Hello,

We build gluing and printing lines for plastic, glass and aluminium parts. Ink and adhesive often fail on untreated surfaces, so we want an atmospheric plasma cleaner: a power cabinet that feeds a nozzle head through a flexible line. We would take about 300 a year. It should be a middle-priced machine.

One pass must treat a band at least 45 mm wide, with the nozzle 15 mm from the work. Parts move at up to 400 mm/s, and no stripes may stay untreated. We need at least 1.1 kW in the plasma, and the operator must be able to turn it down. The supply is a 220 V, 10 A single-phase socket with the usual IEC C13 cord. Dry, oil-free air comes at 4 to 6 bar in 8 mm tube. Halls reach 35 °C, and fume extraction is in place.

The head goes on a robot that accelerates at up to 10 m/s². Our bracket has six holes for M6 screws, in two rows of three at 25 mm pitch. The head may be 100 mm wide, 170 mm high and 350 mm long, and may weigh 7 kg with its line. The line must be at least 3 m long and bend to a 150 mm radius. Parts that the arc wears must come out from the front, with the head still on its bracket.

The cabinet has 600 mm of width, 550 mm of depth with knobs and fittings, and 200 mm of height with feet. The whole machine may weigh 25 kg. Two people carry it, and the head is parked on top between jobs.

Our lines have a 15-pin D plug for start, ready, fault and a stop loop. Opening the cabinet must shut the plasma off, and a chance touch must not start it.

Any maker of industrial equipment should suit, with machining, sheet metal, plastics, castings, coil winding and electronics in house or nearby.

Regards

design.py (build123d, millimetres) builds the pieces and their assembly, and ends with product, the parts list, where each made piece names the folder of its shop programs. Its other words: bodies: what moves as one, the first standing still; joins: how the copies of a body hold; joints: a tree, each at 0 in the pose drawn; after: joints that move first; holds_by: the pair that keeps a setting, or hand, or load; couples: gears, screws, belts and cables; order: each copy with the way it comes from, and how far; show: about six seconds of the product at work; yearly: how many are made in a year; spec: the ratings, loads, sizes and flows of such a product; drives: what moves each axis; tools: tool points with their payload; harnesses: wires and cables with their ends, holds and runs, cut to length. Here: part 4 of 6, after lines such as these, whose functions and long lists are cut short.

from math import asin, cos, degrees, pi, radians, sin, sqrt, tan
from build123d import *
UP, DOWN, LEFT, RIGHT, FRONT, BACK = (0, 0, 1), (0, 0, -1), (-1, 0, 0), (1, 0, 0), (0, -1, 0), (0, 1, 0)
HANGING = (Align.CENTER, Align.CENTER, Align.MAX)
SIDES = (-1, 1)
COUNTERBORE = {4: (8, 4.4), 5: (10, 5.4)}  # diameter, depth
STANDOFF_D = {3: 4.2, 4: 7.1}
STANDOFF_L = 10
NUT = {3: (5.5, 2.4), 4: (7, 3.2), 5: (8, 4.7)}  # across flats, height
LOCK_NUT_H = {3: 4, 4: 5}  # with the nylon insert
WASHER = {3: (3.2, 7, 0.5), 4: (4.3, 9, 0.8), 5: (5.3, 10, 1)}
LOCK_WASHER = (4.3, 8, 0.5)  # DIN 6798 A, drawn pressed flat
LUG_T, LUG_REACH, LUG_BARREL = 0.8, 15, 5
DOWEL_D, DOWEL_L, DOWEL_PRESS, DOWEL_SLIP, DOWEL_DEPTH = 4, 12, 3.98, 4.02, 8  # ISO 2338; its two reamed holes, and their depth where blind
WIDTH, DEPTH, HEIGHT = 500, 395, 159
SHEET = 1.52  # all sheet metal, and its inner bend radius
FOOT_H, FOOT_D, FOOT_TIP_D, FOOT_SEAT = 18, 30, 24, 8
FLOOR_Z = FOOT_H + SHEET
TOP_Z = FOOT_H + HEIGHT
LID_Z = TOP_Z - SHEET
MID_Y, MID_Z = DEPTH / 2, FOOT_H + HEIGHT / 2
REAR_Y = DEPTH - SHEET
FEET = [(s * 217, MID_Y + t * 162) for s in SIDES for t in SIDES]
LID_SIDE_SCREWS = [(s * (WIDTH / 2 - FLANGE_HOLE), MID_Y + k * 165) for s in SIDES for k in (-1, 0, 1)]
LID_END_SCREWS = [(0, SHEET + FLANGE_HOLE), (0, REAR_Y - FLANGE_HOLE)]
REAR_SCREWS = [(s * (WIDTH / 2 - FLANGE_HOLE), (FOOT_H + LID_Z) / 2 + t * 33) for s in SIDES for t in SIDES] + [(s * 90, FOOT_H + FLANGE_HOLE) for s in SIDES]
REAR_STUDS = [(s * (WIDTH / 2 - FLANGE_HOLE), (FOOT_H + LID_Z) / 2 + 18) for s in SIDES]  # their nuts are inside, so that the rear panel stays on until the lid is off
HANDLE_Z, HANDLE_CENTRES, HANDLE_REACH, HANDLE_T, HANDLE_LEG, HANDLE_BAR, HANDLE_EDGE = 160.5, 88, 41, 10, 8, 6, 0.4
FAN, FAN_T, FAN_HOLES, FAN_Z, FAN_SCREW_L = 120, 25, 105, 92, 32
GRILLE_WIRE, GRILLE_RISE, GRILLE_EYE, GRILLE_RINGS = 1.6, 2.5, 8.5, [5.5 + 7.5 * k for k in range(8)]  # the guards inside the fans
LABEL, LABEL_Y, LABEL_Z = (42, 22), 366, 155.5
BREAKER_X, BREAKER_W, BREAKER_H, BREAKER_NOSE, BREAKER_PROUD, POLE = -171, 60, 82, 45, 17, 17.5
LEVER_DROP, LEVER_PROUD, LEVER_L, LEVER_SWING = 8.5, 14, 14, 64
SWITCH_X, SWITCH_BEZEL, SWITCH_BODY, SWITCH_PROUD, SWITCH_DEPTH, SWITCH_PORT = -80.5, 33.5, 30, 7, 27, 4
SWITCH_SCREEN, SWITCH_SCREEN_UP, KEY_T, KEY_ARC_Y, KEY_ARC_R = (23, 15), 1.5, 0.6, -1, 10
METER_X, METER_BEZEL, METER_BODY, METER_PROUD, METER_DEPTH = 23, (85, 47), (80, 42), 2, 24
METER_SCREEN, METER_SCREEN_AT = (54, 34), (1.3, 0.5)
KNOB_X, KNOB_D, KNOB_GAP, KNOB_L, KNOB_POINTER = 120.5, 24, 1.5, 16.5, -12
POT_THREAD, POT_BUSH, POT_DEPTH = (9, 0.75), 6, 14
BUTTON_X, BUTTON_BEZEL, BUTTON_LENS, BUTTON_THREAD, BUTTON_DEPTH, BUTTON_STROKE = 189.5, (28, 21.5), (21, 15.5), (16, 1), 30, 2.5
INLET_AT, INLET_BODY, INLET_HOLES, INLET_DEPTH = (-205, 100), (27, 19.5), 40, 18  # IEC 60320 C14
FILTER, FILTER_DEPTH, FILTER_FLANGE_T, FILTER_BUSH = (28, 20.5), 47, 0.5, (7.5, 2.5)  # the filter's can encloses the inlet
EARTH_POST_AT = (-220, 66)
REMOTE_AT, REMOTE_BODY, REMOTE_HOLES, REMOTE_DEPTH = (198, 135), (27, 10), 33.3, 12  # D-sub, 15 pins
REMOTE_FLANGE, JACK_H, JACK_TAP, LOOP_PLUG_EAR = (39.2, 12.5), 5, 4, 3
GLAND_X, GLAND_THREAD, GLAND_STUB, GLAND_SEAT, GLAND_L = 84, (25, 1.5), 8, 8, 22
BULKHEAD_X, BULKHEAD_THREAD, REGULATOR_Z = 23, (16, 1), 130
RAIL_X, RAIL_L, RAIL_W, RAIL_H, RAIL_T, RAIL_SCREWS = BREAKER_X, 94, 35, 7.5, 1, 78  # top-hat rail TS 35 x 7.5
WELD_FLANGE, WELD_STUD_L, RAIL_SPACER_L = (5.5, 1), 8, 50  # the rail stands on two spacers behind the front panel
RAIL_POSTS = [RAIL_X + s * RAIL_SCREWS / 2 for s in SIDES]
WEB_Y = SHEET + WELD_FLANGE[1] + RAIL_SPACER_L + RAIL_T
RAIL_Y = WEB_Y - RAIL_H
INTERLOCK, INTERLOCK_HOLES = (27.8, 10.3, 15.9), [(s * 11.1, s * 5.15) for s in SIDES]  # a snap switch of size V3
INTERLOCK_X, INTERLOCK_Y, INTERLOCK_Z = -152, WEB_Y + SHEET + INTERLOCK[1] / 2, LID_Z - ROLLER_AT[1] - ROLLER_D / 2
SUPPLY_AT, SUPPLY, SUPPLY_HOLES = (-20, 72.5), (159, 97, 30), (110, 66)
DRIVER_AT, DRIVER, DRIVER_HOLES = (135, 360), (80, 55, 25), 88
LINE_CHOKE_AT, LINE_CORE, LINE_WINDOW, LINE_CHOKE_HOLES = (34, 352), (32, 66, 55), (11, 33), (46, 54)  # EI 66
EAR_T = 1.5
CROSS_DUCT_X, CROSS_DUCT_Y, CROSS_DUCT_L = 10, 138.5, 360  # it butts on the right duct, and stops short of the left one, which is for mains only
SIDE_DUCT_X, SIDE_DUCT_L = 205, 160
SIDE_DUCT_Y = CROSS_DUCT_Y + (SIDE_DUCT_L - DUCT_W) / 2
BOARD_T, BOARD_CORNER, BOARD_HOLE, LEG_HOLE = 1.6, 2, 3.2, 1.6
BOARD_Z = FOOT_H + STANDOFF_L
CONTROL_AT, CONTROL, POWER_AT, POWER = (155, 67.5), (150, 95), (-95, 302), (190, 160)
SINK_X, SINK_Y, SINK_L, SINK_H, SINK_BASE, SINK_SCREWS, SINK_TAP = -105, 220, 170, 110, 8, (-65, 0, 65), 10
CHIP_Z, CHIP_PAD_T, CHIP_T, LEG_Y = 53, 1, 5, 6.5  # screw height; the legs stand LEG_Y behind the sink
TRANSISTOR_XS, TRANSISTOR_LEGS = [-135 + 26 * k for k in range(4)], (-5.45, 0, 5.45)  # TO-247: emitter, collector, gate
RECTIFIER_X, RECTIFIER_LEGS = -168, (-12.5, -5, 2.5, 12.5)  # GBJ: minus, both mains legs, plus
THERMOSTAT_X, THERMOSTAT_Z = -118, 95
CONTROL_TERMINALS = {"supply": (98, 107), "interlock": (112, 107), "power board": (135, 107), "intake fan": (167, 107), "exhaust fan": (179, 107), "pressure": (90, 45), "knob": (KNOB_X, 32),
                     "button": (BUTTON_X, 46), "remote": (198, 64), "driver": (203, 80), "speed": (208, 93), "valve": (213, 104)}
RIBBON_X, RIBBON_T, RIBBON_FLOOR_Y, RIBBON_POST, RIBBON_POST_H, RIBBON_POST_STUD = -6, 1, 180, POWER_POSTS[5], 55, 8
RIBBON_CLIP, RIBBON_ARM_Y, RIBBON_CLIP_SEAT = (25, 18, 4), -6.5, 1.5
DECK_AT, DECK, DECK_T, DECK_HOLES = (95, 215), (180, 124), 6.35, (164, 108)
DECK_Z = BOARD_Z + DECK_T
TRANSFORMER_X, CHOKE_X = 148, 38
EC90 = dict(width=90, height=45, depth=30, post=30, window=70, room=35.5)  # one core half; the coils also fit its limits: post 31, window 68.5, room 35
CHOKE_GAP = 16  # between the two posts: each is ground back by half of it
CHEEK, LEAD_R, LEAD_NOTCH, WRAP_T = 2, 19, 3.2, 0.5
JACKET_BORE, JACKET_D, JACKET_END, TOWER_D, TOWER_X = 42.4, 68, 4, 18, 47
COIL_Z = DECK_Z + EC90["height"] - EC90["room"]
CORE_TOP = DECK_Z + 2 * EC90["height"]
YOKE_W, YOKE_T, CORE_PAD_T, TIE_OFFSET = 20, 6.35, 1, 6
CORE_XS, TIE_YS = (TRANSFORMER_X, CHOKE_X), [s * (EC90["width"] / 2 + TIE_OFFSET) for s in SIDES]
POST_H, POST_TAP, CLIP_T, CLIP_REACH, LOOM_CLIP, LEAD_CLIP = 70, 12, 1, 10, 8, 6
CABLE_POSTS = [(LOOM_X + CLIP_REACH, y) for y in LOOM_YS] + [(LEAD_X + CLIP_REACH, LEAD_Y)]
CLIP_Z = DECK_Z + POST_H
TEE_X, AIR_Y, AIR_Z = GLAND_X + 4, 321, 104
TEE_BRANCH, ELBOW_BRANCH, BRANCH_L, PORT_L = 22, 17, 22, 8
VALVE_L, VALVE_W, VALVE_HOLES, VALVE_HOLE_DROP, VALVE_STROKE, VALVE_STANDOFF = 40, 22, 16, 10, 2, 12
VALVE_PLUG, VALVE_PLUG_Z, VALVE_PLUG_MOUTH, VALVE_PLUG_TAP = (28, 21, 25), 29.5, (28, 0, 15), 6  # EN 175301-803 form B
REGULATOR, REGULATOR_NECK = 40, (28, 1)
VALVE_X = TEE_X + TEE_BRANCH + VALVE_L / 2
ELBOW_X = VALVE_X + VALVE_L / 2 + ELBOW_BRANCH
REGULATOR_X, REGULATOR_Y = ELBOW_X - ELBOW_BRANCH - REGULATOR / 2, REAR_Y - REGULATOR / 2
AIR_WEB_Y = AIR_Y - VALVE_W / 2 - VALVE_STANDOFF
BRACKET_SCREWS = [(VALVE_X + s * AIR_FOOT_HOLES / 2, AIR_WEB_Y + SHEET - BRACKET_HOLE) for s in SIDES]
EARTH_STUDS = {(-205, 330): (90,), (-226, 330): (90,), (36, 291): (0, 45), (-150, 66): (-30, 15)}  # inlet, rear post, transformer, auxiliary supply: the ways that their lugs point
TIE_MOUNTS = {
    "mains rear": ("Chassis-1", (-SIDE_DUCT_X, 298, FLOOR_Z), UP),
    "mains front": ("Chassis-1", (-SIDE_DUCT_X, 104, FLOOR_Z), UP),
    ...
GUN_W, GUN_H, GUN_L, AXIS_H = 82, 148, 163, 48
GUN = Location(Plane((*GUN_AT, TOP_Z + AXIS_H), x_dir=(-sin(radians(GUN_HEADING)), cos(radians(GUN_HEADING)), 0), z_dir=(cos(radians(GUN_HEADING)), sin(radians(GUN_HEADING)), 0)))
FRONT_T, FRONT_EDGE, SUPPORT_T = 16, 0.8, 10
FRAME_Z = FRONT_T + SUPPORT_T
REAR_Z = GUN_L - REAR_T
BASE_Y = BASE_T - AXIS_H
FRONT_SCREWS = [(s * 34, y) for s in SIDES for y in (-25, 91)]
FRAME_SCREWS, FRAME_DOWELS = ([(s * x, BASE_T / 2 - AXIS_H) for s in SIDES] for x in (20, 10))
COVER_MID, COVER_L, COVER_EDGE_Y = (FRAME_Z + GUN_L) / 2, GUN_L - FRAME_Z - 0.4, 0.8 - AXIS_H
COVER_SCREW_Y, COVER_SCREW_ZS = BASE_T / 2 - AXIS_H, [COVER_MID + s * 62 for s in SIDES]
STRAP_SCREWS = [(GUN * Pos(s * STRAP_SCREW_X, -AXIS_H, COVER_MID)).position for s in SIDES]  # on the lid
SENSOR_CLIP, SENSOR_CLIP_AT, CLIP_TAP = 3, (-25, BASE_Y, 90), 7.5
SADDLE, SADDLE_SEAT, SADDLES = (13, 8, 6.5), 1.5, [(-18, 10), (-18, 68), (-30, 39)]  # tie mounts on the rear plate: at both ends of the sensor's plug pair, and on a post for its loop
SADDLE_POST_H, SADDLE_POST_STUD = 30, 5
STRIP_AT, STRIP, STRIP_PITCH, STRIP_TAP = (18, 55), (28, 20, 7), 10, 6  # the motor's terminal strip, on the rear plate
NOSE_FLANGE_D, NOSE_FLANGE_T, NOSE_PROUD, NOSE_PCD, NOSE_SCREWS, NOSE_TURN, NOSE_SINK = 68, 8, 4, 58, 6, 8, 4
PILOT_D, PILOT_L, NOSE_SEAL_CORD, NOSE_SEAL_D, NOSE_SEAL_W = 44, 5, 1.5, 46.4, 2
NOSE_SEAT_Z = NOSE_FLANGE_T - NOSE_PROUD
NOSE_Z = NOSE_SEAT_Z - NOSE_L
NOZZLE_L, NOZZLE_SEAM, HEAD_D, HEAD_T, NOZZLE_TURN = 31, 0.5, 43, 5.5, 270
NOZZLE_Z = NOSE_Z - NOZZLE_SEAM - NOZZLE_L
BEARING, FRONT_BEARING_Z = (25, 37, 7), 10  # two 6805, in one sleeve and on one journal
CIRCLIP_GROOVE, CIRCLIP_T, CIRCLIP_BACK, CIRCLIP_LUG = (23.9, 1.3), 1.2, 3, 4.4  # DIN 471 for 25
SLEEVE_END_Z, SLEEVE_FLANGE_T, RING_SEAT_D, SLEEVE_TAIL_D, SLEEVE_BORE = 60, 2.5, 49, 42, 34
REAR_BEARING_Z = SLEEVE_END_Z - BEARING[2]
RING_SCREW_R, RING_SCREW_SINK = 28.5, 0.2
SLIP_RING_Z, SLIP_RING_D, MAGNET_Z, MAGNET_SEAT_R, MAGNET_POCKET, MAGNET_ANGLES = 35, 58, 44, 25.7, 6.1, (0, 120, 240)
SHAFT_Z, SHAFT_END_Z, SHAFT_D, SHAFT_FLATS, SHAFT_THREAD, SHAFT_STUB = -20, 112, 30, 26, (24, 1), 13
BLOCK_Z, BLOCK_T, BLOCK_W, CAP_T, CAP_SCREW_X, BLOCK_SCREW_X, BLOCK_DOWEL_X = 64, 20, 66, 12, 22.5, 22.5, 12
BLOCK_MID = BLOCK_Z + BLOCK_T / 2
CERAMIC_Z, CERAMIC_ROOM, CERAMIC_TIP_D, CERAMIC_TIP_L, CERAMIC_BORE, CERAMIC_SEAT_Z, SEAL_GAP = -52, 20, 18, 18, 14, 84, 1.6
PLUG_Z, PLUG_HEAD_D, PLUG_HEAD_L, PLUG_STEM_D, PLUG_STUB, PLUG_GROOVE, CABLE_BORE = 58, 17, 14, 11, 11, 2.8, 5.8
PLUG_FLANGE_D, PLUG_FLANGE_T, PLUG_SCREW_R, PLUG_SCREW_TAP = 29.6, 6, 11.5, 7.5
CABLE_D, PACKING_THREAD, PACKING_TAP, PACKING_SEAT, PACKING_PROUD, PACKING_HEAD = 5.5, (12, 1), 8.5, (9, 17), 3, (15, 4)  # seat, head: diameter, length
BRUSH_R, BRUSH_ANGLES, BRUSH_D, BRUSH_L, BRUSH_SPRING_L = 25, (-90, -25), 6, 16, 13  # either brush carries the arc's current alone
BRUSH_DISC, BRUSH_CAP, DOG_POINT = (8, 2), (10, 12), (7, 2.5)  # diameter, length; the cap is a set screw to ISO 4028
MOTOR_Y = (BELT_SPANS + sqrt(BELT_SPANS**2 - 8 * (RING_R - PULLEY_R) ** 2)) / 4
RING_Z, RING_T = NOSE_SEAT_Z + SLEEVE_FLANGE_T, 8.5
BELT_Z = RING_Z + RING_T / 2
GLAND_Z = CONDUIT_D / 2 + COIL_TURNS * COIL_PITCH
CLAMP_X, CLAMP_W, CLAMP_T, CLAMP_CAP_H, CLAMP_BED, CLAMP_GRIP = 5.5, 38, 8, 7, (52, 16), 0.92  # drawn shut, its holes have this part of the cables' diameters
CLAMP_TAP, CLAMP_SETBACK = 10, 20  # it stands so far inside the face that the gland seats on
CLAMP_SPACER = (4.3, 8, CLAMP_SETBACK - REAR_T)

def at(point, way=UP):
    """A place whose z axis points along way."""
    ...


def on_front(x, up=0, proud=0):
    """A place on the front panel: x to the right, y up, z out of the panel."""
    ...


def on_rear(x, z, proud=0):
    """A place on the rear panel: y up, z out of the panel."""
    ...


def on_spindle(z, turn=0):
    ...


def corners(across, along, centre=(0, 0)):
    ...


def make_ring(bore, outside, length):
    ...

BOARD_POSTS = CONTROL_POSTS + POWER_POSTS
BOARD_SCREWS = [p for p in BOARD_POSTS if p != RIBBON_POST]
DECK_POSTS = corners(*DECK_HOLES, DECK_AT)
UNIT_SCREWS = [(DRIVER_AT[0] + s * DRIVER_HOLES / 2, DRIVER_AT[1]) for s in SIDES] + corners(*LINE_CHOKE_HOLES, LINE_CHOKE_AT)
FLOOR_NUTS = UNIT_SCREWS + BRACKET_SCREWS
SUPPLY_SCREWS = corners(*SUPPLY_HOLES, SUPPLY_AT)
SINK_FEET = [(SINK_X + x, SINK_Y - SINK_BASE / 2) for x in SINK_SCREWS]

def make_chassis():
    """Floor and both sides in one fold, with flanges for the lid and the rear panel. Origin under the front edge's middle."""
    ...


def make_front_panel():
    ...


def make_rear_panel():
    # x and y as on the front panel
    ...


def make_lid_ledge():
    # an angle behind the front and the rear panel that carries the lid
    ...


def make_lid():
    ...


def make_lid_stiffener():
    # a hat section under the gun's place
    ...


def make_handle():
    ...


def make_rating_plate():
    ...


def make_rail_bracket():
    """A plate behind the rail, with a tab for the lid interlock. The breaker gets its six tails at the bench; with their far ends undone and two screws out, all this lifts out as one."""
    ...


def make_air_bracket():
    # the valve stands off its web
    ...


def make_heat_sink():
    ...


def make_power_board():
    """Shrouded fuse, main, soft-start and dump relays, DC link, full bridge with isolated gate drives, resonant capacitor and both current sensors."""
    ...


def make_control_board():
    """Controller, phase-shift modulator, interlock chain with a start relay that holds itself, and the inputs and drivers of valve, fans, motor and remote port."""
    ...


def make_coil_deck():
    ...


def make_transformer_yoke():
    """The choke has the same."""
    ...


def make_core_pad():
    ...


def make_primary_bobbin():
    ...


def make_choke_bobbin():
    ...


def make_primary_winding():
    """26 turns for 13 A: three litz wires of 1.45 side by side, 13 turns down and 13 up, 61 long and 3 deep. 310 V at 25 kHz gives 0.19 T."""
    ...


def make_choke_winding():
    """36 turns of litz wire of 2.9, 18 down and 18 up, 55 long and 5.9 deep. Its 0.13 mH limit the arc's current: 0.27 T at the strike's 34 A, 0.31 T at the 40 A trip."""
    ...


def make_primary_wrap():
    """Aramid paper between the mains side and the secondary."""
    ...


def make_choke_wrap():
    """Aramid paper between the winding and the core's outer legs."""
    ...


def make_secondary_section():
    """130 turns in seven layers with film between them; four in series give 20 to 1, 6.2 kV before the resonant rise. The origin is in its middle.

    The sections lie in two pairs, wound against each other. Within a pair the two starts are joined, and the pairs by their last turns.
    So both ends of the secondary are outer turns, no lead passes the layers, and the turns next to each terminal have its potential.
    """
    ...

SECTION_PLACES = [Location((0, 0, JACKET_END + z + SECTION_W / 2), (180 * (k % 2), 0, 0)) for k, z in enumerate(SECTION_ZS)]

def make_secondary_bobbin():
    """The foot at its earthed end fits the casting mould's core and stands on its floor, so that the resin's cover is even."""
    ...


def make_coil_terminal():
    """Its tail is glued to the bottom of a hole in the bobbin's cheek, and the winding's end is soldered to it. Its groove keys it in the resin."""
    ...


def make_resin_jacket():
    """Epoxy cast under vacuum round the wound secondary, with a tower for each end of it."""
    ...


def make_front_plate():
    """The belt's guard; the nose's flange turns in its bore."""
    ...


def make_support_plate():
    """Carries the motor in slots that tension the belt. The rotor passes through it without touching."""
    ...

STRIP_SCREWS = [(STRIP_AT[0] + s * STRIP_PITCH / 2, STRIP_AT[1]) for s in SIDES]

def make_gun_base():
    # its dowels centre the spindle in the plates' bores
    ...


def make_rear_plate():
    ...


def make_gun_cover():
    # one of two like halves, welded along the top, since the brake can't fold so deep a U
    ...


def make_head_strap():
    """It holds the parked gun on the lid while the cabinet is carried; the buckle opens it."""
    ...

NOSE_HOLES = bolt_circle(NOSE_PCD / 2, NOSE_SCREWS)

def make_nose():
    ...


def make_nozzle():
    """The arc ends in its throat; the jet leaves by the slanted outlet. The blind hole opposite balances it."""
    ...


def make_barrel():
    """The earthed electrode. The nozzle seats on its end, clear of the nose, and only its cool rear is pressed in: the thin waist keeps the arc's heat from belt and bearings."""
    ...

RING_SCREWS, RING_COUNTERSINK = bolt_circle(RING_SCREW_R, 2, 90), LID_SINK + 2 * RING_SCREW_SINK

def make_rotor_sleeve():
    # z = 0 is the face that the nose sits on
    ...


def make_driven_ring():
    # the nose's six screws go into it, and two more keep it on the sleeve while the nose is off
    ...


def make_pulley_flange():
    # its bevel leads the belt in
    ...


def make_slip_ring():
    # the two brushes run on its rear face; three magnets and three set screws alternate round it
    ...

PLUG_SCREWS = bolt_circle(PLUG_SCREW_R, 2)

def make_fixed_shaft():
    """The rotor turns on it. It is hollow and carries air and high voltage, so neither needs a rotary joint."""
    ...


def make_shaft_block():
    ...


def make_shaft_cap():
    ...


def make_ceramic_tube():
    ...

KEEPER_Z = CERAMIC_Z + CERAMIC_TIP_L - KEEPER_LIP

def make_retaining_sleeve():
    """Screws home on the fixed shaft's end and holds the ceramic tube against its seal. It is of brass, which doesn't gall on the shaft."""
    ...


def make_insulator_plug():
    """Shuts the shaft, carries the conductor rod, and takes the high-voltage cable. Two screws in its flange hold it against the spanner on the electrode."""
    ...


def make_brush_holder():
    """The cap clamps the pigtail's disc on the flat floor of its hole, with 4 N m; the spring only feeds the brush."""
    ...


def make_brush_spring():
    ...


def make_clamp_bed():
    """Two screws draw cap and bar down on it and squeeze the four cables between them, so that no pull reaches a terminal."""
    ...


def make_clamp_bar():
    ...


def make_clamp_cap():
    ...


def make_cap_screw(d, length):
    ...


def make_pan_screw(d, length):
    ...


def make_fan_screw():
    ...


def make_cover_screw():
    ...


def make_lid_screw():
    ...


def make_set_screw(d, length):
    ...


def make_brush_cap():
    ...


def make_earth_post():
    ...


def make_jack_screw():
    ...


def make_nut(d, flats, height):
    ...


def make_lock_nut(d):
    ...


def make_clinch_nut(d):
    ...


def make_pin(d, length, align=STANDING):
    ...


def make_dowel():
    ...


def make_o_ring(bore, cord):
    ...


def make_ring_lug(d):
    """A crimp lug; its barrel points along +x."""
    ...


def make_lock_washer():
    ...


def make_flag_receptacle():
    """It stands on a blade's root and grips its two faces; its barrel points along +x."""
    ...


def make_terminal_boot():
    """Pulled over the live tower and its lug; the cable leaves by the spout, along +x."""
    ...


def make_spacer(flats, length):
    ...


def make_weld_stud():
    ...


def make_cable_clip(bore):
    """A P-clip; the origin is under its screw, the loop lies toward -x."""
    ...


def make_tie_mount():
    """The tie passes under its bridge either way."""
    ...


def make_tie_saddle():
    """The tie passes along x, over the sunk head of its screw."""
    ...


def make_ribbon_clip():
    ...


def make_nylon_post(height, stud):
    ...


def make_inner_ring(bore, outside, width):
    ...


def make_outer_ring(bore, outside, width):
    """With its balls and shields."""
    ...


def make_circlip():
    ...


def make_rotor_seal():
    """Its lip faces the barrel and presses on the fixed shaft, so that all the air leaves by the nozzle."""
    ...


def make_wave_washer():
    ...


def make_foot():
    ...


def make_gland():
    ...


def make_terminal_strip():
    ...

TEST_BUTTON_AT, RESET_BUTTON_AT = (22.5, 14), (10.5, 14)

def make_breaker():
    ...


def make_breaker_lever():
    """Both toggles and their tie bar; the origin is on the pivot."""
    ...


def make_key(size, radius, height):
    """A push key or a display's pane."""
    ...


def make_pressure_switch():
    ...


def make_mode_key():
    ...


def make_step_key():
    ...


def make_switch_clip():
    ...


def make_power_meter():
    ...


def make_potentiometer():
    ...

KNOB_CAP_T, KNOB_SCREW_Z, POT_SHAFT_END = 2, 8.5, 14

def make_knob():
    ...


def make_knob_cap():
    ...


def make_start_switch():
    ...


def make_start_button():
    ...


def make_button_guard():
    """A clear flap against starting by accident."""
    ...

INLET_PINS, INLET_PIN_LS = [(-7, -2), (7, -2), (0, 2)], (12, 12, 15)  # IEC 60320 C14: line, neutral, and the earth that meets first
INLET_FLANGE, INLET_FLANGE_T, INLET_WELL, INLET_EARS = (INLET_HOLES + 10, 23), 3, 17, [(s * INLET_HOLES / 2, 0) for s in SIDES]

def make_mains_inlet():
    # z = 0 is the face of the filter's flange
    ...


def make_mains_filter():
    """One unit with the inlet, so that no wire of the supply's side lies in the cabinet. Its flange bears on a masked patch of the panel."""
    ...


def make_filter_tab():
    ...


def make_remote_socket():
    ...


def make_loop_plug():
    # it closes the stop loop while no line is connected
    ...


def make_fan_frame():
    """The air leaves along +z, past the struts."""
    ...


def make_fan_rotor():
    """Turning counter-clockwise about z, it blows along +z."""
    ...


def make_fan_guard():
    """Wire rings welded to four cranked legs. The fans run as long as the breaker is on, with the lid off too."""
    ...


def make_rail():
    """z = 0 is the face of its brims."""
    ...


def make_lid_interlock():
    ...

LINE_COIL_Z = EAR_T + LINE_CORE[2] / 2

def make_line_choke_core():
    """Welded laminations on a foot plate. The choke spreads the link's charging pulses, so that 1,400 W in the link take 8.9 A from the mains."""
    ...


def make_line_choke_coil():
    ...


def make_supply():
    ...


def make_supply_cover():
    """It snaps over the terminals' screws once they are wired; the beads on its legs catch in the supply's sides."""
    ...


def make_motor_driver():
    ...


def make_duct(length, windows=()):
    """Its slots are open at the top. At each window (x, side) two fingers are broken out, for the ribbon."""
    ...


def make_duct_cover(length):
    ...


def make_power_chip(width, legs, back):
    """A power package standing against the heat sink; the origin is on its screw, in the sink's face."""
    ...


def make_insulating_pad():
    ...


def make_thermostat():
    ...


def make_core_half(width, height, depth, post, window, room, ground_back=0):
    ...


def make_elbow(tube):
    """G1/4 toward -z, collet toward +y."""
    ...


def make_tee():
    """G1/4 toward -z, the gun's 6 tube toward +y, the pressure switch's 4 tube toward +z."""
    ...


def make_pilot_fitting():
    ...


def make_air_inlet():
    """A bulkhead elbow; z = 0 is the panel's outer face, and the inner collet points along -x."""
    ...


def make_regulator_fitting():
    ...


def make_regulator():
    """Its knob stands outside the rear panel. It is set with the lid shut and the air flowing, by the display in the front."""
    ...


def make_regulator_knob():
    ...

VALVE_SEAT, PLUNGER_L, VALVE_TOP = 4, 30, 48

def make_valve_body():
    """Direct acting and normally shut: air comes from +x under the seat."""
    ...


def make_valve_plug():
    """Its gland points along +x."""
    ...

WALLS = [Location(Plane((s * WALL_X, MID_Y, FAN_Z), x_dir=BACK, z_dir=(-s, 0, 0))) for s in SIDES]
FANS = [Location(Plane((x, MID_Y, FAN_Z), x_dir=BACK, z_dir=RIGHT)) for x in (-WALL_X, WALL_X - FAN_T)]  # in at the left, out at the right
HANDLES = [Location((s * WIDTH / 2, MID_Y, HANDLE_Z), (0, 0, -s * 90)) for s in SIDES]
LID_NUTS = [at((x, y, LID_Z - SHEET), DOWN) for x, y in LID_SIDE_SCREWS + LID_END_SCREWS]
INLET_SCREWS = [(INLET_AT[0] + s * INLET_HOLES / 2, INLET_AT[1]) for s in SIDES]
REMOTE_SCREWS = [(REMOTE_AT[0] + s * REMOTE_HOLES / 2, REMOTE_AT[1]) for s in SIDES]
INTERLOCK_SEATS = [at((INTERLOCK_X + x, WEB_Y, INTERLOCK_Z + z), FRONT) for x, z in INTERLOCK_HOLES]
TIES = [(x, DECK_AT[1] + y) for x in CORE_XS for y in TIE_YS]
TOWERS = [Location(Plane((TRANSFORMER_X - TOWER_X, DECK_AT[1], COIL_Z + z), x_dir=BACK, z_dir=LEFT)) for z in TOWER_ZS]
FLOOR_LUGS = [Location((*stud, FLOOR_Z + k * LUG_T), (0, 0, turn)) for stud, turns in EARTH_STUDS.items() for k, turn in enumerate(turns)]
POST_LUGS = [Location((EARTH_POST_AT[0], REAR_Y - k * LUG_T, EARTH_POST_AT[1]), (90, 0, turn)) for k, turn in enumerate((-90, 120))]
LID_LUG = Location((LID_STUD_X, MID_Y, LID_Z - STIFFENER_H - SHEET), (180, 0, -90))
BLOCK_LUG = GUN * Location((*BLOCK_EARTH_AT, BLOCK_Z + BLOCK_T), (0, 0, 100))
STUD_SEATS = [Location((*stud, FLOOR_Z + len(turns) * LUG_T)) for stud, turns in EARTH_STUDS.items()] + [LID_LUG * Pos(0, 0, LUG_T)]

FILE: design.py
FILTER_POLES = [Location(Plane((INLET_AT[0] - x, DEPTH - FILTER_DEPTH, INLET_AT[1] + z), x_dir=DOWN, z_dir=FRONT)) for x, z in INLET_PINS]
FILTER_TABS = [place * Pos(0, 0, FILTER_BUSH[1]) for place in FILTER_POLES[:2]] + FILTER_POLES[2:]  # line and neutral on their bushes, earth on the can
RADIALS = [on_spindle(MAGNET_Z, angle) * Rot(0, 90, 0) for angle in MAGNET_ANGLES]
VALVE_PLUG_PLACE = Location((VALVE_X, AIR_Y - VALVE_W / 2, AIR_Z + VALVE_PLUG_Z), (90, 0, 0))
REGULATOR_PLACE = on_rear(REGULATOR_X, REGULATOR_Z, REGULATOR_Y - DEPTH)
ELBOW_RUN = Vector(0, AIR_Y - REGULATOR_Y, AIR_Z - REGULATOR_Z)  # the elbows on regulator and valve face each other, and swivel as the rear panel goes in
ELBOWS = [Location(Plane((ELBOW_X - ELBOW_BRANCH, y, z), x_dir=(ELBOW_RUN * s).cross(Vector(RIGHT)), z_dir=RIGHT)) for y, z, s in ((REGULATOR_Y, REGULATOR_Z, 1), (AIR_Y, AIR_Z, -1))]
SENSOR_CLIP_PLACE = GUN * Location(SENSOR_CLIP_AT, (-90, 0, 0))
SADDLE_PLACES = [GUN * Location((*p, REAR_Z - rise), (180, 0, 0)) for p, rise in zip(SADDLES, (0, 0, SADDLE_POST_H))]
CLAMPS = [Location((GLAND_X, DEPTH - CLAMP_SETBACK, GLAND_Z), (90, 0, 0)), on_spindle(GUN_L - CLAMP_SETBACK - CLAMP_T)]  # in the cabinet, in the gun
MOTOR_PLACE = GUN * Pos(0, MOTOR_Y, FRAME_Z)
PULLEY_PLACE = GUN * Pos(0, MOTOR_Y, BELT_Z)
KNOB_PLACE = on_front(KNOB_X, proud=KNOB_GAP) * Rot(0, 0, KNOB_POINTER)
RIBBON_CLIPS = [Location((RIBBON_X, RIBBON_FLOOR_Y, FLOOR_Z)), Location((*RIBBON_POST, BOARD_Z + BOARD_T + RIBBON_POST_H))]
RIBBON_WINDOWS = [(CONTROL_TERMINALS["power board"][0] - CROSS_DUCT_X, -1), (RIBBON_X - CROSS_DUCT_X, 1)]
CROSS_DUCT, SIDE_DUCTS = Location((CROSS_DUCT_X, CROSS_DUCT_Y, FLOOR_Z)), [Location((s * SIDE_DUCT_X, SIDE_DUCT_Y, FLOOR_Z), (0, 0, 90)) for s in SIDES]
CHIP_SEAT_Y = SINK_Y + CHIP_PAD_T + CHIP_T

if __name__ == "__main__":
    clinch_3, clinch_4 = make_clinch_nut(3), make_clinch_nut(4)
    nut_3, nut_4, nut_5 = (make_nut(d, *NUT[d]) for d in (3, 4, 5))
    washer_3, washer_4, washer_5 = (make_ring(*WASHER[d]) for d in (3, 4, 5))
    lock_nut_3, lock_nut_4, lock_washer = make_lock_nut(3), make_lock_nut(4), make_lock_washer()
    pan_3x6, pan_3x10, pan_3x12, pan_3x20 = (make_pan_screw(3, length) for length in (6, 10, 12, 20))
    pan_4x6, pan_4x8, pan_4x10, pan_4x16, pan_4x30 = (make_pan_screw(4, length) for length in (6, 8, 10, 16, 30))
    cap_4x6, cap_4x8, cap_4x12, cap_4x14, cap_4x20, cap_4x25 = (make_cap_screw(4, length) for length in (6, 8, 12, 14, 20, 25))
    cap_3x12, cap_5x16, cap_5x20 = (make_cap_screw(*size) for size in ((3, 12), (5, 16), (5, 20)))
    fan_screw, lid_screw, cover_screw, set_screw = make_fan_screw(), make_lid_screw(), make_cover_screw(), make_set_screw(4, 6)
    board_post, deck_post, valve_post = make_ring(3, STANDOFF_D[3], STANDOFF_L), make_ring(4, STANDOFF_D[4], STANDOFF_L), make_ring(4, STANDOFF_D[4], VALVE_STANDOFF)
    stud, lug_4, lug_5, magnet = make_pin(4, 12), make_ring_lug(4), make_ring_lug(5), make_pin(6, 3)
    dowel, fan_guard, weld_stud, rail_spacer = make_dowel(), make_fan_guard(), make_weld_stud(), make_spacer(7, RAIL_SPACER_L)
    tie, yoke, elbow = make_pin(4, 116, HANGING), make_transformer_yoke(), make_elbow(8)
    ledge, handle, foot, fan_frame, fan_rotor, side_duct, gland = make_lid_ledge(), make_handle(), make_foot(), make_fan_frame(), make_fan_rotor(), make_duct(SIDE_DUCT_L), make_gland()
    transistor, insulating_pad = make_power_chip(15.9, TRANSISTOR_LEGS, CHIP_PAD_T), make_insulating_pad()
    transformer_core, choke_core, core_pad, section, coil_terminal = make_core_half(**EC90), make_core_half(**EC90, ground_back=CHOKE_GAP / 2), make_core_pad(), make_secondary_section(), make_coil_terminal()
    gun_cover, pulley_flange, step_key, jack_screw = make_gun_cover(), make_pulley_flange(), make_step_key(), make_jack_screw()
    filter_bush, filter_tab, receptacle = make_pin(*FILTER_BUSH), make_filter_tab(), make_flag_receptacle()
    cable_post, loom_clip = make_spacer(8, POST_H), make_cable_clip(LOOM_CLIP)
    side_duct_cover, tie_mount, tie_saddle, ribbon_clip = make_duct_cover(SIDE_DUCT_L), make_tie_mount(), make_tie_saddle(), make_ribbon_clip()
    inner_ring, outer_ring, cable_seal = make_inner_ring(*BEARING), make_outer_ring(*BEARING), make_o_ring(CABLE_D, 2)
    brush_holder, brush, brush_spring, brush_disc, brush_cap = make_brush_holder(), make_pin(BRUSH_D, BRUSH_L), make_brush_spring(), make_pin(*BRUSH_DISC), make_brush_cap()
    clamp_bed, clamp_bar, clamp_cap, clamp_spacer, clamp_post = make_clamp_bed(), make_clamp_bar(), make_clamp_cap(), make_ring(*CLAMP_SPACER), make_ring(4, STANDOFF_D[4], CLAMP_SETBACK)

    assembly = Compound(children=[
        Location((0, 0, FOOT_H)) * make_chassis(),  # Chassis-1
        on_front(0, proud=-SHEET) * make_front_panel(),  # Front panel-1
        on_front(0, proud=-DEPTH) * make_rear_panel(),  # Rear panel-1
        Location((0, SHEET, LID_Z)) * ledge,  # Lid ledge-1
        Location((0, REAR_Y, LID_Z), (0, 0, 180)) * ledge,  # Lid ledge-2
        Location((0, 0, LID_Z)) * make_lid(),  # Lid-1
        Location((0, MID_Y, LID_Z)) * make_lid_stiffener(),  # Lid stiffener-1
        *[place * clinch_3 for place in LID_NUTS],  # Lid nut
        *[Location((x, y, TOP_Z)) * lid_screw for x, y in LID_SIDE_SCREWS + LID_END_SCREWS],  # Lid screw
        *[at((x, REAR_Y - SHEET, z), FRONT) * clinch_3 for x, z in REAR_SCREWS],  # Rear nut
        *[on_rear(x, z) * pan_3x6 for x, z in REAR_SCREWS],  # Rear screw
        *[at((x, DEPTH, z), FRONT) * stud for x, z in REAR_STUDS],  # Rear stud
        *[at((x, REAR_Y - SHEET, z), FRONT) * lock_nut_4 for x, z in REAR_STUDS],  # Rear stud nut
        *[Location(p) * foot for p in FEET],  # Foot
        *[Location((*p, FOOT_H - FOOT_SEAT - WASHER[4][2])) * washer_4 for p in FEET],  # Foot washer
        *[at((*p, FOOT_H - FOOT_SEAT - WASHER[4][2]), DOWN) * pan_4x16 for p in FEET],  # Foot screw
        *[Location((*p, FLOOR_Z)) * clinch_4 for p in FEET],  # Foot nut
        *[place * handle for place in HANDLES],  # Handle
        *[place * at((s * HANDLE_CENTRES / 2, -SHEET, 0), FRONT) * pan_4x8 for place in HANDLES for s in SIDES],  # Handle screw
        *[place * fan_frame for place in FANS],  # Fan frame
        *[place * Pos(0, 0, 3) * fan_rotor for place in FANS],  # Fan rotor
        *[place * at((*p, -SHEET), DOWN) * fan_screw for place in WALLS for p in corners(FAN_HOLES, FAN_HOLES)],  # Fan screw
        *[place * Pos(0, 0, FAN_T) * fan_guard for place in WALLS],  # Fan guard
        *[place * Pos(*p, FAN_T + GRILLE_WIRE) * nut_4 for place in WALLS for p in corners(FAN_HOLES, FAN_HOLES)],  # Fan nut
        Location(Plane((-WIDTH / 2, LABEL_Y, LABEL_Z), x_dir=FRONT, z_dir=LEFT)) * make_rating_plate(),  # Rating plate-1

        on_front(BREAKER_X) * make_breaker(),  # Breaker-1
        on_front(BREAKER_X, -LEVER_DROP, LEVER_PROUD) * Rot(LEVER_SWING / 2, 0, 0) * make_breaker_lever(),  # Breaker lever-1
        on_front(BREAKER_X, proud=BREAKER_PROUD) * Pos(*TEST_BUTTON_AT) * make_key((7, 6), 1, 1.5),  # Breaker test key-1
        on_front(BREAKER_X, proud=BREAKER_PROUD) * Pos(*RESET_BUTTON_AT) * make_key((7, 6), 0.5, 0.5),  # Breaker reset key-1
        on_front(SWITCH_X) * make_pressure_switch(),  # Pressure switch-1
        on_front(SWITCH_X, SWITCH_SCREEN_UP, SWITCH_PROUD - 1.5) * make_key(SWITCH_SCREEN, 0.5, 1),  # Pressure display-1
        on_front(SWITCH_X, proud=SWITCH_PROUD) * make_mode_key(),  # Mode key-1
        *[on_front(SWITCH_X, proud=SWITCH_PROUD + KEY_T / 2) * Rot(0, turn, 0) * step_key for turn in (0, 180)],  # Step key
        on_front(SWITCH_X, proud=-SHEET) * Rot(180, 0, 0) * make_switch_clip(),  # Switch clip-1
        on_front(SWITCH_X, SWITCH_PORT, -SWITCH_DEPTH) * Rot(180, 0, 0) * make_pilot_fitting(),  # Pilot fitting-1
        on_front(METER_X) * make_power_meter(),  # Power meter-1
        on_front(METER_X, proud=METER_PROUD - 1.3) * Pos(*METER_SCREEN_AT) * make_key(METER_SCREEN, 0.5, 1),  # Meter display-1
        on_front(KNOB_X) * make_potentiometer(),  # Potentiometer-1
        on_front(KNOB_X, proud=-8) * make_pin(6, POT_SHAFT_END + 8),  # Potentiometer shaft-1
        on_front(KNOB_X) * make_nut(POT_THREAD[0], 12, 2.2),  # Potentiometer nut-1
        KNOB_PLACE * make_knob(),  # Power knob-1
        KNOB_PLACE * Pos(0, 0, KNOB_L - KNOB_CAP_T) * make_knob_cap(),  # Knob cap-1
        KNOB_PLACE * at((-9, 0, KNOB_SCREW_Z), LEFT) * make_set_screw(3, 6),  # Knob screw-1
        on_front(BUTTON_X) * make_start_switch(),  # Start switch-1
        on_front(BUTTON_X, proud=1 + BUTTON_STROKE) * make_start_button(),  # Start button-1
        on_front(BUTTON_X) * make_button_guard(),  # Button guard-1
        on_front(BUTTON_X, proud=-SHEET) * Rot(180, 0, 0) * make_nut(BUTTON_THREAD[0], 19, 4),  # Button nut-1

        on_rear(*INLET_AT, FILTER_FLANGE_T) * make_mains_inlet(),  # Mains inlet-1
        on_rear(*INLET_AT) * make_mains_filter(),  # Mains filter-1
        *[place * filter_bush for place in FILTER_POLES[:2]],  # Filter bush
        *[place * filter_tab for place in FILTER_TABS],  # Filter tab
        *[place * receptacle for place in FILTER_TABS],  # Flag receptacle
        on_rear(*REMOTE_AT, -SHEET) * make_remote_socket(),  # Remote socket-1
        *[on_rear(*p) * jack_screw for p in REMOTE_SCREWS],  # Jack screw
        on_rear(*REMOTE_AT, JACK_H) * make_loop_plug(),  # Loop plug-1
        *[on_rear(*p, JACK_H + LOOP_PLUG_EAR) * pan_3x6 for p in REMOTE_SCREWS],  # Loop plug screw
        *[on_rear(*p, FILTER_FLANGE_T + INLET_FLANGE_T) * pan_3x10 for p in INLET_SCREWS],  # Socket screw
        *[at((x, REAR_Y, z), FRONT) * nut_3 for x, z in INLET_SCREWS],  # Socket nut
        POST_LUGS[1] * Pos(0, 0, LUG_T) * make_earth_post(),  # Earth post-1
        *[place * lug_5 for place in POST_LUGS],  # Post lug
        *[on_rear(*EARTH_POST_AT, k * (NUT[5][1] + WASHER[5][2])) * nut_5 for k in (0, 1)],  # Post nut
        on_rear(*EARTH_POST_AT, NUT[5][1]) * washer_5,  # Post washer-1
        on_rear(BULKHEAD_X, REGULATOR_Z) * make_air_inlet(),  # Air inlet-1
        on_rear(BULKHEAD_X, REGULATOR_Z) * make_nut(BULKHEAD_THREAD[0], 19, 5),  # Air inlet nut-1
        on_rear(GLAND_X, GLAND_Z) * gland,  # Conduit gland-1
        at((GLAND_X, REAR_Y, GLAND_Z), FRONT) * make_nut(GLAND_THREAD[0], 30, 4),  # Gland nut-1

        *[at((*p, FOOT_H), DOWN) * clinch_4 for p in FLOOR_NUTS],  # Floor nut
        on_front(RAIL_X, proud=-WEB_Y - SHEET) * make_rail_bracket(),  # Rail bracket-1
        on_front(RAIL_X, proud=-RAIL_Y) * make_rail(),  # Rail-1
        *[at((x, SHEET, MID_Z), BACK) * weld_stud for x in RAIL_POSTS],  # Weld stud
        *[at((x, SHEET + WELD_FLANGE[1], MID_Z), BACK) * rail_spacer for x in RAIL_POSTS],  # Rail spacer
        *[at((x, WEB_Y + SHEET, MID_Z), BACK) * cap_4x12 for x in RAIL_POSTS],  # Rail screw
        Location((INTERLOCK_X, INTERLOCK_Y, INTERLOCK_Z)) * make_lid_interlock(),  # Lid interlock-1
        *[place * washer_3 for place in INTERLOCK_SEATS],  # Interlock washer
        *[place * Pos(0, 0, WASHER[3][2]) * lock_nut_3 for place in INTERLOCK_SEATS],  # Interlock nut
        *[place * at((0, 0, -SHEET - INTERLOCK[1]), DOWN) * pan_3x20 for place in INTERLOCK_SEATS],  # Interlock screw
        Location((*LINE_CHOKE_AT, FLOOR_Z)) * make_line_choke_core(),  # Line choke core-1
        Location((*LINE_CHOKE_AT, FLOOR_Z + LINE_COIL_Z)) * make_line_choke_coil(),  # Line choke coil-1
        Location((*DRIVER_AT, FLOOR_Z)) * make_motor_driver(),  # Motor driver-1

        *[Location((*p, FLOOR_Z + EAR_T)) * pan_4x6 for p in UNIT_SCREWS],  # Unit screw
        Location((*SUPPLY_AT, FLOOR_Z)) * make_supply(),  # Auxiliary supply-1
        Location((*SUPPLY_AT, FLOOR_Z)) * make_supply_cover(),  # Supply cover-1
        *[at((*p, FOOT_H), DOWN) * pan_3x6 for p in SUPPLY_SCREWS],  # Supply screw
        CROSS_DUCT * make_duct(CROSS_DUCT_L, RIBBON_WINDOWS),  # Cross duct-1
        CROSS_DUCT * make_duct_cover(CROSS_DUCT_L),  # Cross duct cover-1
        *[place * side_duct for place in SIDE_DUCTS],  # Side duct
        *[place * side_duct_cover for place in SIDE_DUCTS],  # Side duct cover
        *[at(point, way) * tie_mount for _, point, way in TIE_MOUNTS.values()],  # Tie mount
        *[Location((*p, FOOT_H)) * stud for p in EARTH_STUDS],  # Earth stud
        LID_LUG * Pos(0, 0, -SHEET) * stud,  # Earth stud-5
        *[place * lug_4 for place in (*FLOOR_LUGS, LID_LUG, BLOCK_LUG)],  # Earth lug
        *[place * lock_washer for place in STUD_SEATS],  # Earth washer
        *[place * Pos(0, 0, LOCK_WASHER[2]) * nut_4 for place in STUD_SEATS],  # Earth nut

        *[Location((*p, FOOT_H)) * board_post for p in BOARD_POSTS],  # Board standoff
        Location((*CONTROL_AT, BOARD_Z)) * make_control_board(),  # Control board-1
        Location((*POWER_AT, BOARD_Z)) * make_power_board(),  # Power board-1
        *[Location((*p, BOARD_Z + BOARD_T)) * pan_3x6 for p in BOARD_SCREWS],  # Board screw
        Location((*RIBBON_POST, BOARD_Z + BOARD_T)) * make_nylon_post(RIBBON_POST_H, RIBBON_POST_STUD),  # Ribbon post-1
        *[place * ribbon_clip for place in RIBBON_CLIPS],  # Ribbon clip
        RIBBON_CLIPS[1] * Pos(0, 0, RIBBON_CLIP_SEAT) * pan_3x10,  # Ribbon clip screw-1
        Location((SINK_X, SINK_Y, FLOOR_Z)) * make_heat_sink(),  # Heat sink-1
        *[at((*p, FOOT_H), DOWN) * pan_4x10 for p in SINK_FEET],  # Sink screw
        *[Location((x, SINK_Y, CHIP_Z)) * insulating_pad for x in TRANSISTOR_XS],  # Insulating pad
        *[Location((x, SINK_Y, CHIP_Z)) * transistor for x in TRANSISTOR_XS],  # Transistor
        Location((RECTIFIER_X, SINK_Y, CHIP_Z)) * make_power_chip(30, RECTIFIER_LEGS, 0),  # Rectifier-1
        *[at((x, CHIP_SEAT_Y, CHIP_Z), BACK) * pan_3x12 for x in TRANSISTOR_XS],  # Chip screw
        at((RECTIFIER_X, SINK_Y + CHIP_T, CHIP_Z), BACK) * pan_3x12,  # Chip screw-5
        at((THERMOSTAT_X, SINK_Y, THERMOSTAT_Z), BACK) * make_thermostat(),  # Thermostat-1

        *[Location((*p, FOOT_H)) * deck_post for p in DECK_POSTS],  # Deck standoff
        Location((*DECK_AT, BOARD_Z)) * make_coil_deck(),  # Coil deck-1
        *[Location((*p, DECK_Z)) * pan_4x16 for p in DECK_POSTS],  # Deck screw
        Location((TRANSFORMER_X, DECK_AT[1], DECK_Z)) * transformer_core,  # Transformer core-1
        Location((TRANSFORMER_X, DECK_AT[1], CORE_TOP), (180, 0, 0)) * transformer_core,  # Transformer core-2
        Location((TRANSFORMER_X, DECK_AT[1], COIL_Z)) * make_primary_bobbin(),  # Primary bobbin-1
        Location((TRANSFORMER_X, DECK_AT[1], COIL_Z + CHEEK)) * make_primary_winding(),  # Primary winding-1
        Location((TRANSFORMER_X, DECK_AT[1], COIL_Z + CHEEK)) * make_primary_wrap(),  # Primary wrap-1
        Location((TRANSFORMER_X, DECK_AT[1], COIL_Z + JACKET_END)) * make_secondary_bobbin(),  # Secondary bobbin-1
        *[Location((TRANSFORMER_X, DECK_AT[1], COIL_Z)) * place * section for place in SECTION_PLACES],  # Secondary section
        Location((TRANSFORMER_X, DECK_AT[1], COIL_Z)) * make_resin_jacket(),  # Resin jacket-1
        *[place * Rot(180, 0, 0) * coil_terminal for place in TOWERS],  # Coil terminal
        *[place * lug_4 for place in TOWERS],  # Coil lug
        *[place * Pos(0, 0, LUG_T) * cap_4x6 for place in TOWERS],  # Coil screw
        TOWERS[1] * make_terminal_boot(),  # Terminal boot-1
        Location((CHOKE_X, DECK_AT[1], DECK_Z)) * choke_core,  # Choke core-1
        Location((CHOKE_X, DECK_AT[1], CORE_TOP), (180, 0, 0)) * choke_core,  # Choke core-2
        Location((CHOKE_X, DECK_AT[1], COIL_Z)) * make_choke_bobbin(),  # Choke bobbin-1
        Location((CHOKE_X, DECK_AT[1], COIL_Z + CHEEK)) * make_choke_winding(),  # Choke winding-1
        Location((CHOKE_X, DECK_AT[1], COIL_Z + CHEEK)) * make_choke_wrap(),  # Choke wrap-1
        *[Location((x, DECK_AT[1], CORE_TOP)) * core_pad for x in CORE_XS],  # Core pad
        *[Location((x, DECK_AT[1], CORE_TOP + CORE_PAD_T)) * yoke for x in CORE_XS],  # Transformer yoke
        *[at((*p, BOARD_Z - LOCK_NUT_H[4] - 1), DOWN) * tie for p in TIES],  # Transformer tie
        *[at((*p, BOARD_Z), DOWN) * lock_nut_4 for p in TIES],  # Deck nut
        *[Location((*p, CORE_TOP + CORE_PAD_T + YOKE_T)) * lock_nut_4 for p in TIES],  # Yoke nut
        *[Location((*p, DECK_Z)) * cable_post for p in CABLE_POSTS],  # Cable post
        *[at((*p, BOARD_Z), DOWN) * pan_4x16 for p in CABLE_POSTS],  # Cable post screw
        *[Location((*p, CLIP_Z)) * loom_clip for p in CABLE_POSTS[:2]],  # Loom clip
        Location((*CABLE_POSTS[2], CLIP_Z)) * make_cable_clip(LEAD_CLIP),  # Lead clip-1
        *[Location((*p, CLIP_Z + 2 * CLIP_T)) * pan_4x10 for p in CABLE_POSTS],  # Clip screw

        Location((VALVE_X, AIR_WEB_Y, FLOOR_Z)) * make_air_bracket(),  # Air bracket-1
        *[Location((*p, FLOOR_Z + SHEET)) * pan_4x6 for p in BRACKET_SCREWS],  # Bracket screw
        REGULATOR_PLACE * make_regulator(),  # Regulator-1
        REGULATOR_PLACE * Pos(0, 0, REGULATOR / 2 + 12) * make_regulator_knob(),  # Regulator knob-1
        on_rear(REGULATOR_X, REGULATOR_Z) * make_nut(REGULATOR_NECK[0], 34, 6),  # Regulator nut-1
        at((REGULATOR_X - REGULATOR / 2, REGULATOR_Y, REGULATOR_Z), LEFT) * make_regulator_fitting(),  # Regulator fitting-1
        *[place * elbow for place in ELBOWS],  # Inlet elbow
        Location((VALVE_X, AIR_Y, AIR_Z)) * make_valve_body(),  # Valve body-1
        Location((VALVE_X, AIR_Y, AIR_Z + VALVE_SEAT)) * make_pin(8, PLUNGER_L),  # Valve plunger-1
        Location((VALVE_X - VALVE_L / 2, AIR_Y, AIR_Z), (0, -90, 0)) * make_tee(),  # Tee-1
        *[at((VALVE_X + s * VALVE_HOLES / 2, AIR_WEB_Y, AIR_Z - VALVE_HOLE_DROP), BACK) * valve_post for s in SIDES],  # Valve standoff
        *[at((VALVE_X + s * VALVE_HOLES / 2, AIR_Y + VALVE_W / 2, AIR_Z - VALVE_HOLE_DROP), BACK) * pan_4x30 for s in SIDES],  # Valve screw
        VALVE_PLUG_PLACE * make_valve_plug(),  # Valve plug-1
        VALVE_PLUG_PLACE * Pos(0, 0, VALVE_PLUG[2]) * make_pan_screw(3, 30),  # Valve plug screw-1

        GUN * make_front_plate(),  # Front plate-1
        *[GUN * at((*p, COUNTERBORE[4][1]), DOWN) * cap_4x20 for p in FRONT_SCREWS],  # Front screw
        on_spindle(FRONT_T) * make_support_plate(),  # Support plate-1
        on_spindle(FRAME_Z) * make_gun_base(),  # Gun base-1
        *[GUN * Pos(*p, FRAME_Z - DOWEL_L / 2) * dowel for p in FRAME_DOWELS],  # Frame dowel
        *[GUN * at((s * BLOCK_DOWEL_X, BASE_Y - DOWEL_L / 2, BLOCK_MID), BACK) * dowel for s in SIDES],  # Block dowel
        on_spindle(REAR_Z) * make_rear_plate(),  # Rear plate-1
        GUN * Location((*STRIP_AT, REAR_Z), (180, 0, 0)) * make_terminal_strip(),  # Terminal strip-1
        *[GUN * at((*p, REAR_Z - STRIP[2]), DOWN) * pan_3x12 for p in STRIP_SCREWS],  # Strip screw
        SADDLE_PLACES[2] * Pos(0, 0, -SADDLE_POST_H) * make_nylon_post(SADDLE_POST_H, SADDLE_POST_STUD),  # Saddle post-1
        *[place * tie_saddle for place in SADDLE_PLACES],  # Tie saddle
        *[place * Pos(0, 0, SADDLE_SEAT) * pan_3x6 for place in SADDLE_PLACES],  # Saddle screw
        *[GUN * at((*p, z), way) * cap_5x16 for z, way in ((FRONT_T + COUNTERBORE[5][1], DOWN), (GUN_L - COUNTERBORE[5][1], UP)) for p in FRAME_SCREWS],  # Frame screw
        *[on_spindle(COVER_MID) * Rot(0, turn, 0) * gun_cover for turn in (0, 180)],  # Gun cover
        *[GUN * at((s * GUN_W / 2, COVER_SCREW_Y, z), (s, 0, 0)) * cover_screw for s in SIDES for z in COVER_SCREW_ZS],  # Cover screw
        on_spindle(COVER_MID) * make_head_strap(),  # Head strap-1
        *[at(p + (0, 0, SHEET)) * pan_4x6 for p in STRAP_SCREWS],  # Strap screw
        *[at(p - (0, 0, SHEET), DOWN) * clinch_4 for p in STRAP_SCREWS],  # Strap nut

        on_spindle(NOZZLE_Z, NOZZLE_TURN) * make_nozzle(),  # Nozzle-1
        on_spindle(NOSE_Z, NOSE_TURN) * make_nose(),  # Nose-1
        *[on_spindle(NOSE_SINK - NOSE_PROUD, NOSE_TURN) * at(p, DOWN) * cap_4x14 for p in NOSE_HOLES],  # Nose screw
        on_spindle(NOSE_SEAT_Z - NOSE_SEAL_W / 2) * make_o_ring(PILOT_D, NOSE_SEAL_CORD),  # Nose seal-1
        on_spindle(NOSE_Z - NOZZLE_SEAM) * make_barrel(),  # Barrel-1
        on_spindle(NOSE_SEAT_Z, NOSE_TURN) * make_rotor_sleeve(),  # Rotor sleeve-1
        on_spindle(NOSE_SEAT_Z - PILOT_L) * make_rotor_seal(),  # Rotor seal-1
        on_spindle(RING_Z, NOSE_TURN) * make_driven_ring(),  # Driven ring-1
        *[on_spindle(NOSE_SEAT_Z + RING_SCREW_SINK, NOSE_TURN) * at(p, DOWN) * lid_screw for p in RING_SCREWS],  # Ring screw
        on_spindle(FRONT_BEARING_Z - CIRCLIP_T) * make_circlip(),  # Circlip-1
        on_spindle(FRONT_BEARING_Z) * inner_ring,  # Front bearing inner ring-1
        on_spindle(FRONT_BEARING_Z) * outer_ring,  # Front bearing outer ring-1
        on_spindle(SLIP_RING_Z) * make_slip_ring(),  # Slip ring-1
        *[place * Pos(0, 0, MAGNET_SEAT_R) * magnet for place in RADIALS],  # Speed magnet
        *[place * at((0, 0, 0.02 - SLEEVE_TAIL_D / 2 - 6), DOWN) * set_screw for place in RADIALS],  # Slip ring screw
        on_spindle(REAR_BEARING_Z) * inner_ring,  # Rear bearing inner ring-1
        on_spindle(REAR_BEARING_Z) * outer_ring,  # Rear bearing outer ring-1
        on_spindle(SLEEVE_END_Z) * make_wave_washer(),  # Wave washer-1

        on_spindle(SHAFT_Z) * make_fixed_shaft(),  # Fixed shaft-1
        on_spindle(BLOCK_Z) * make_shaft_block(),  # Shaft block-1
        *[GUN * at((s * BLOCK_SCREW_X, COUNTERBORE[5][1] - AXIS_H, BLOCK_MID), FRONT) * cap_5x16 for s in SIDES],  # Block screw
        GUN * Pos(0, SHAFT_FLATS / 2, BLOCK_Z) * make_shaft_cap(),  # Shaft cap-1
        *[GUN * at((s * CAP_SCREW_X, SHAFT_FLATS / 2 + CAP_T, BLOCK_MID), BACK) * cap_5x20 for s in SIDES],  # Cap screw
        BLOCK_LUG * Pos(0, 0, LUG_T) * cap_4x8,  # Earth screw-1
        on_spindle(CERAMIC_Z) * make_ceramic_tube(),  # Ceramic tube-1
        on_spindle(CERAMIC_SEAT_Z - SEAL_GAP / 2) * make_o_ring(16, 2),  # Ceramic seal-1
        on_spindle(KEEPER_Z) * make_retaining_sleeve(),  # Retaining sleeve-1
        on_spindle(PLUG_Z) * make_insulator_plug(),  # Insulator plug-1
        *[on_spindle(SHAFT_END_Z + PLUG_FLANGE_T) * Pos(p) * cap_3x12 for p in PLUG_SCREWS],  # Plug screw
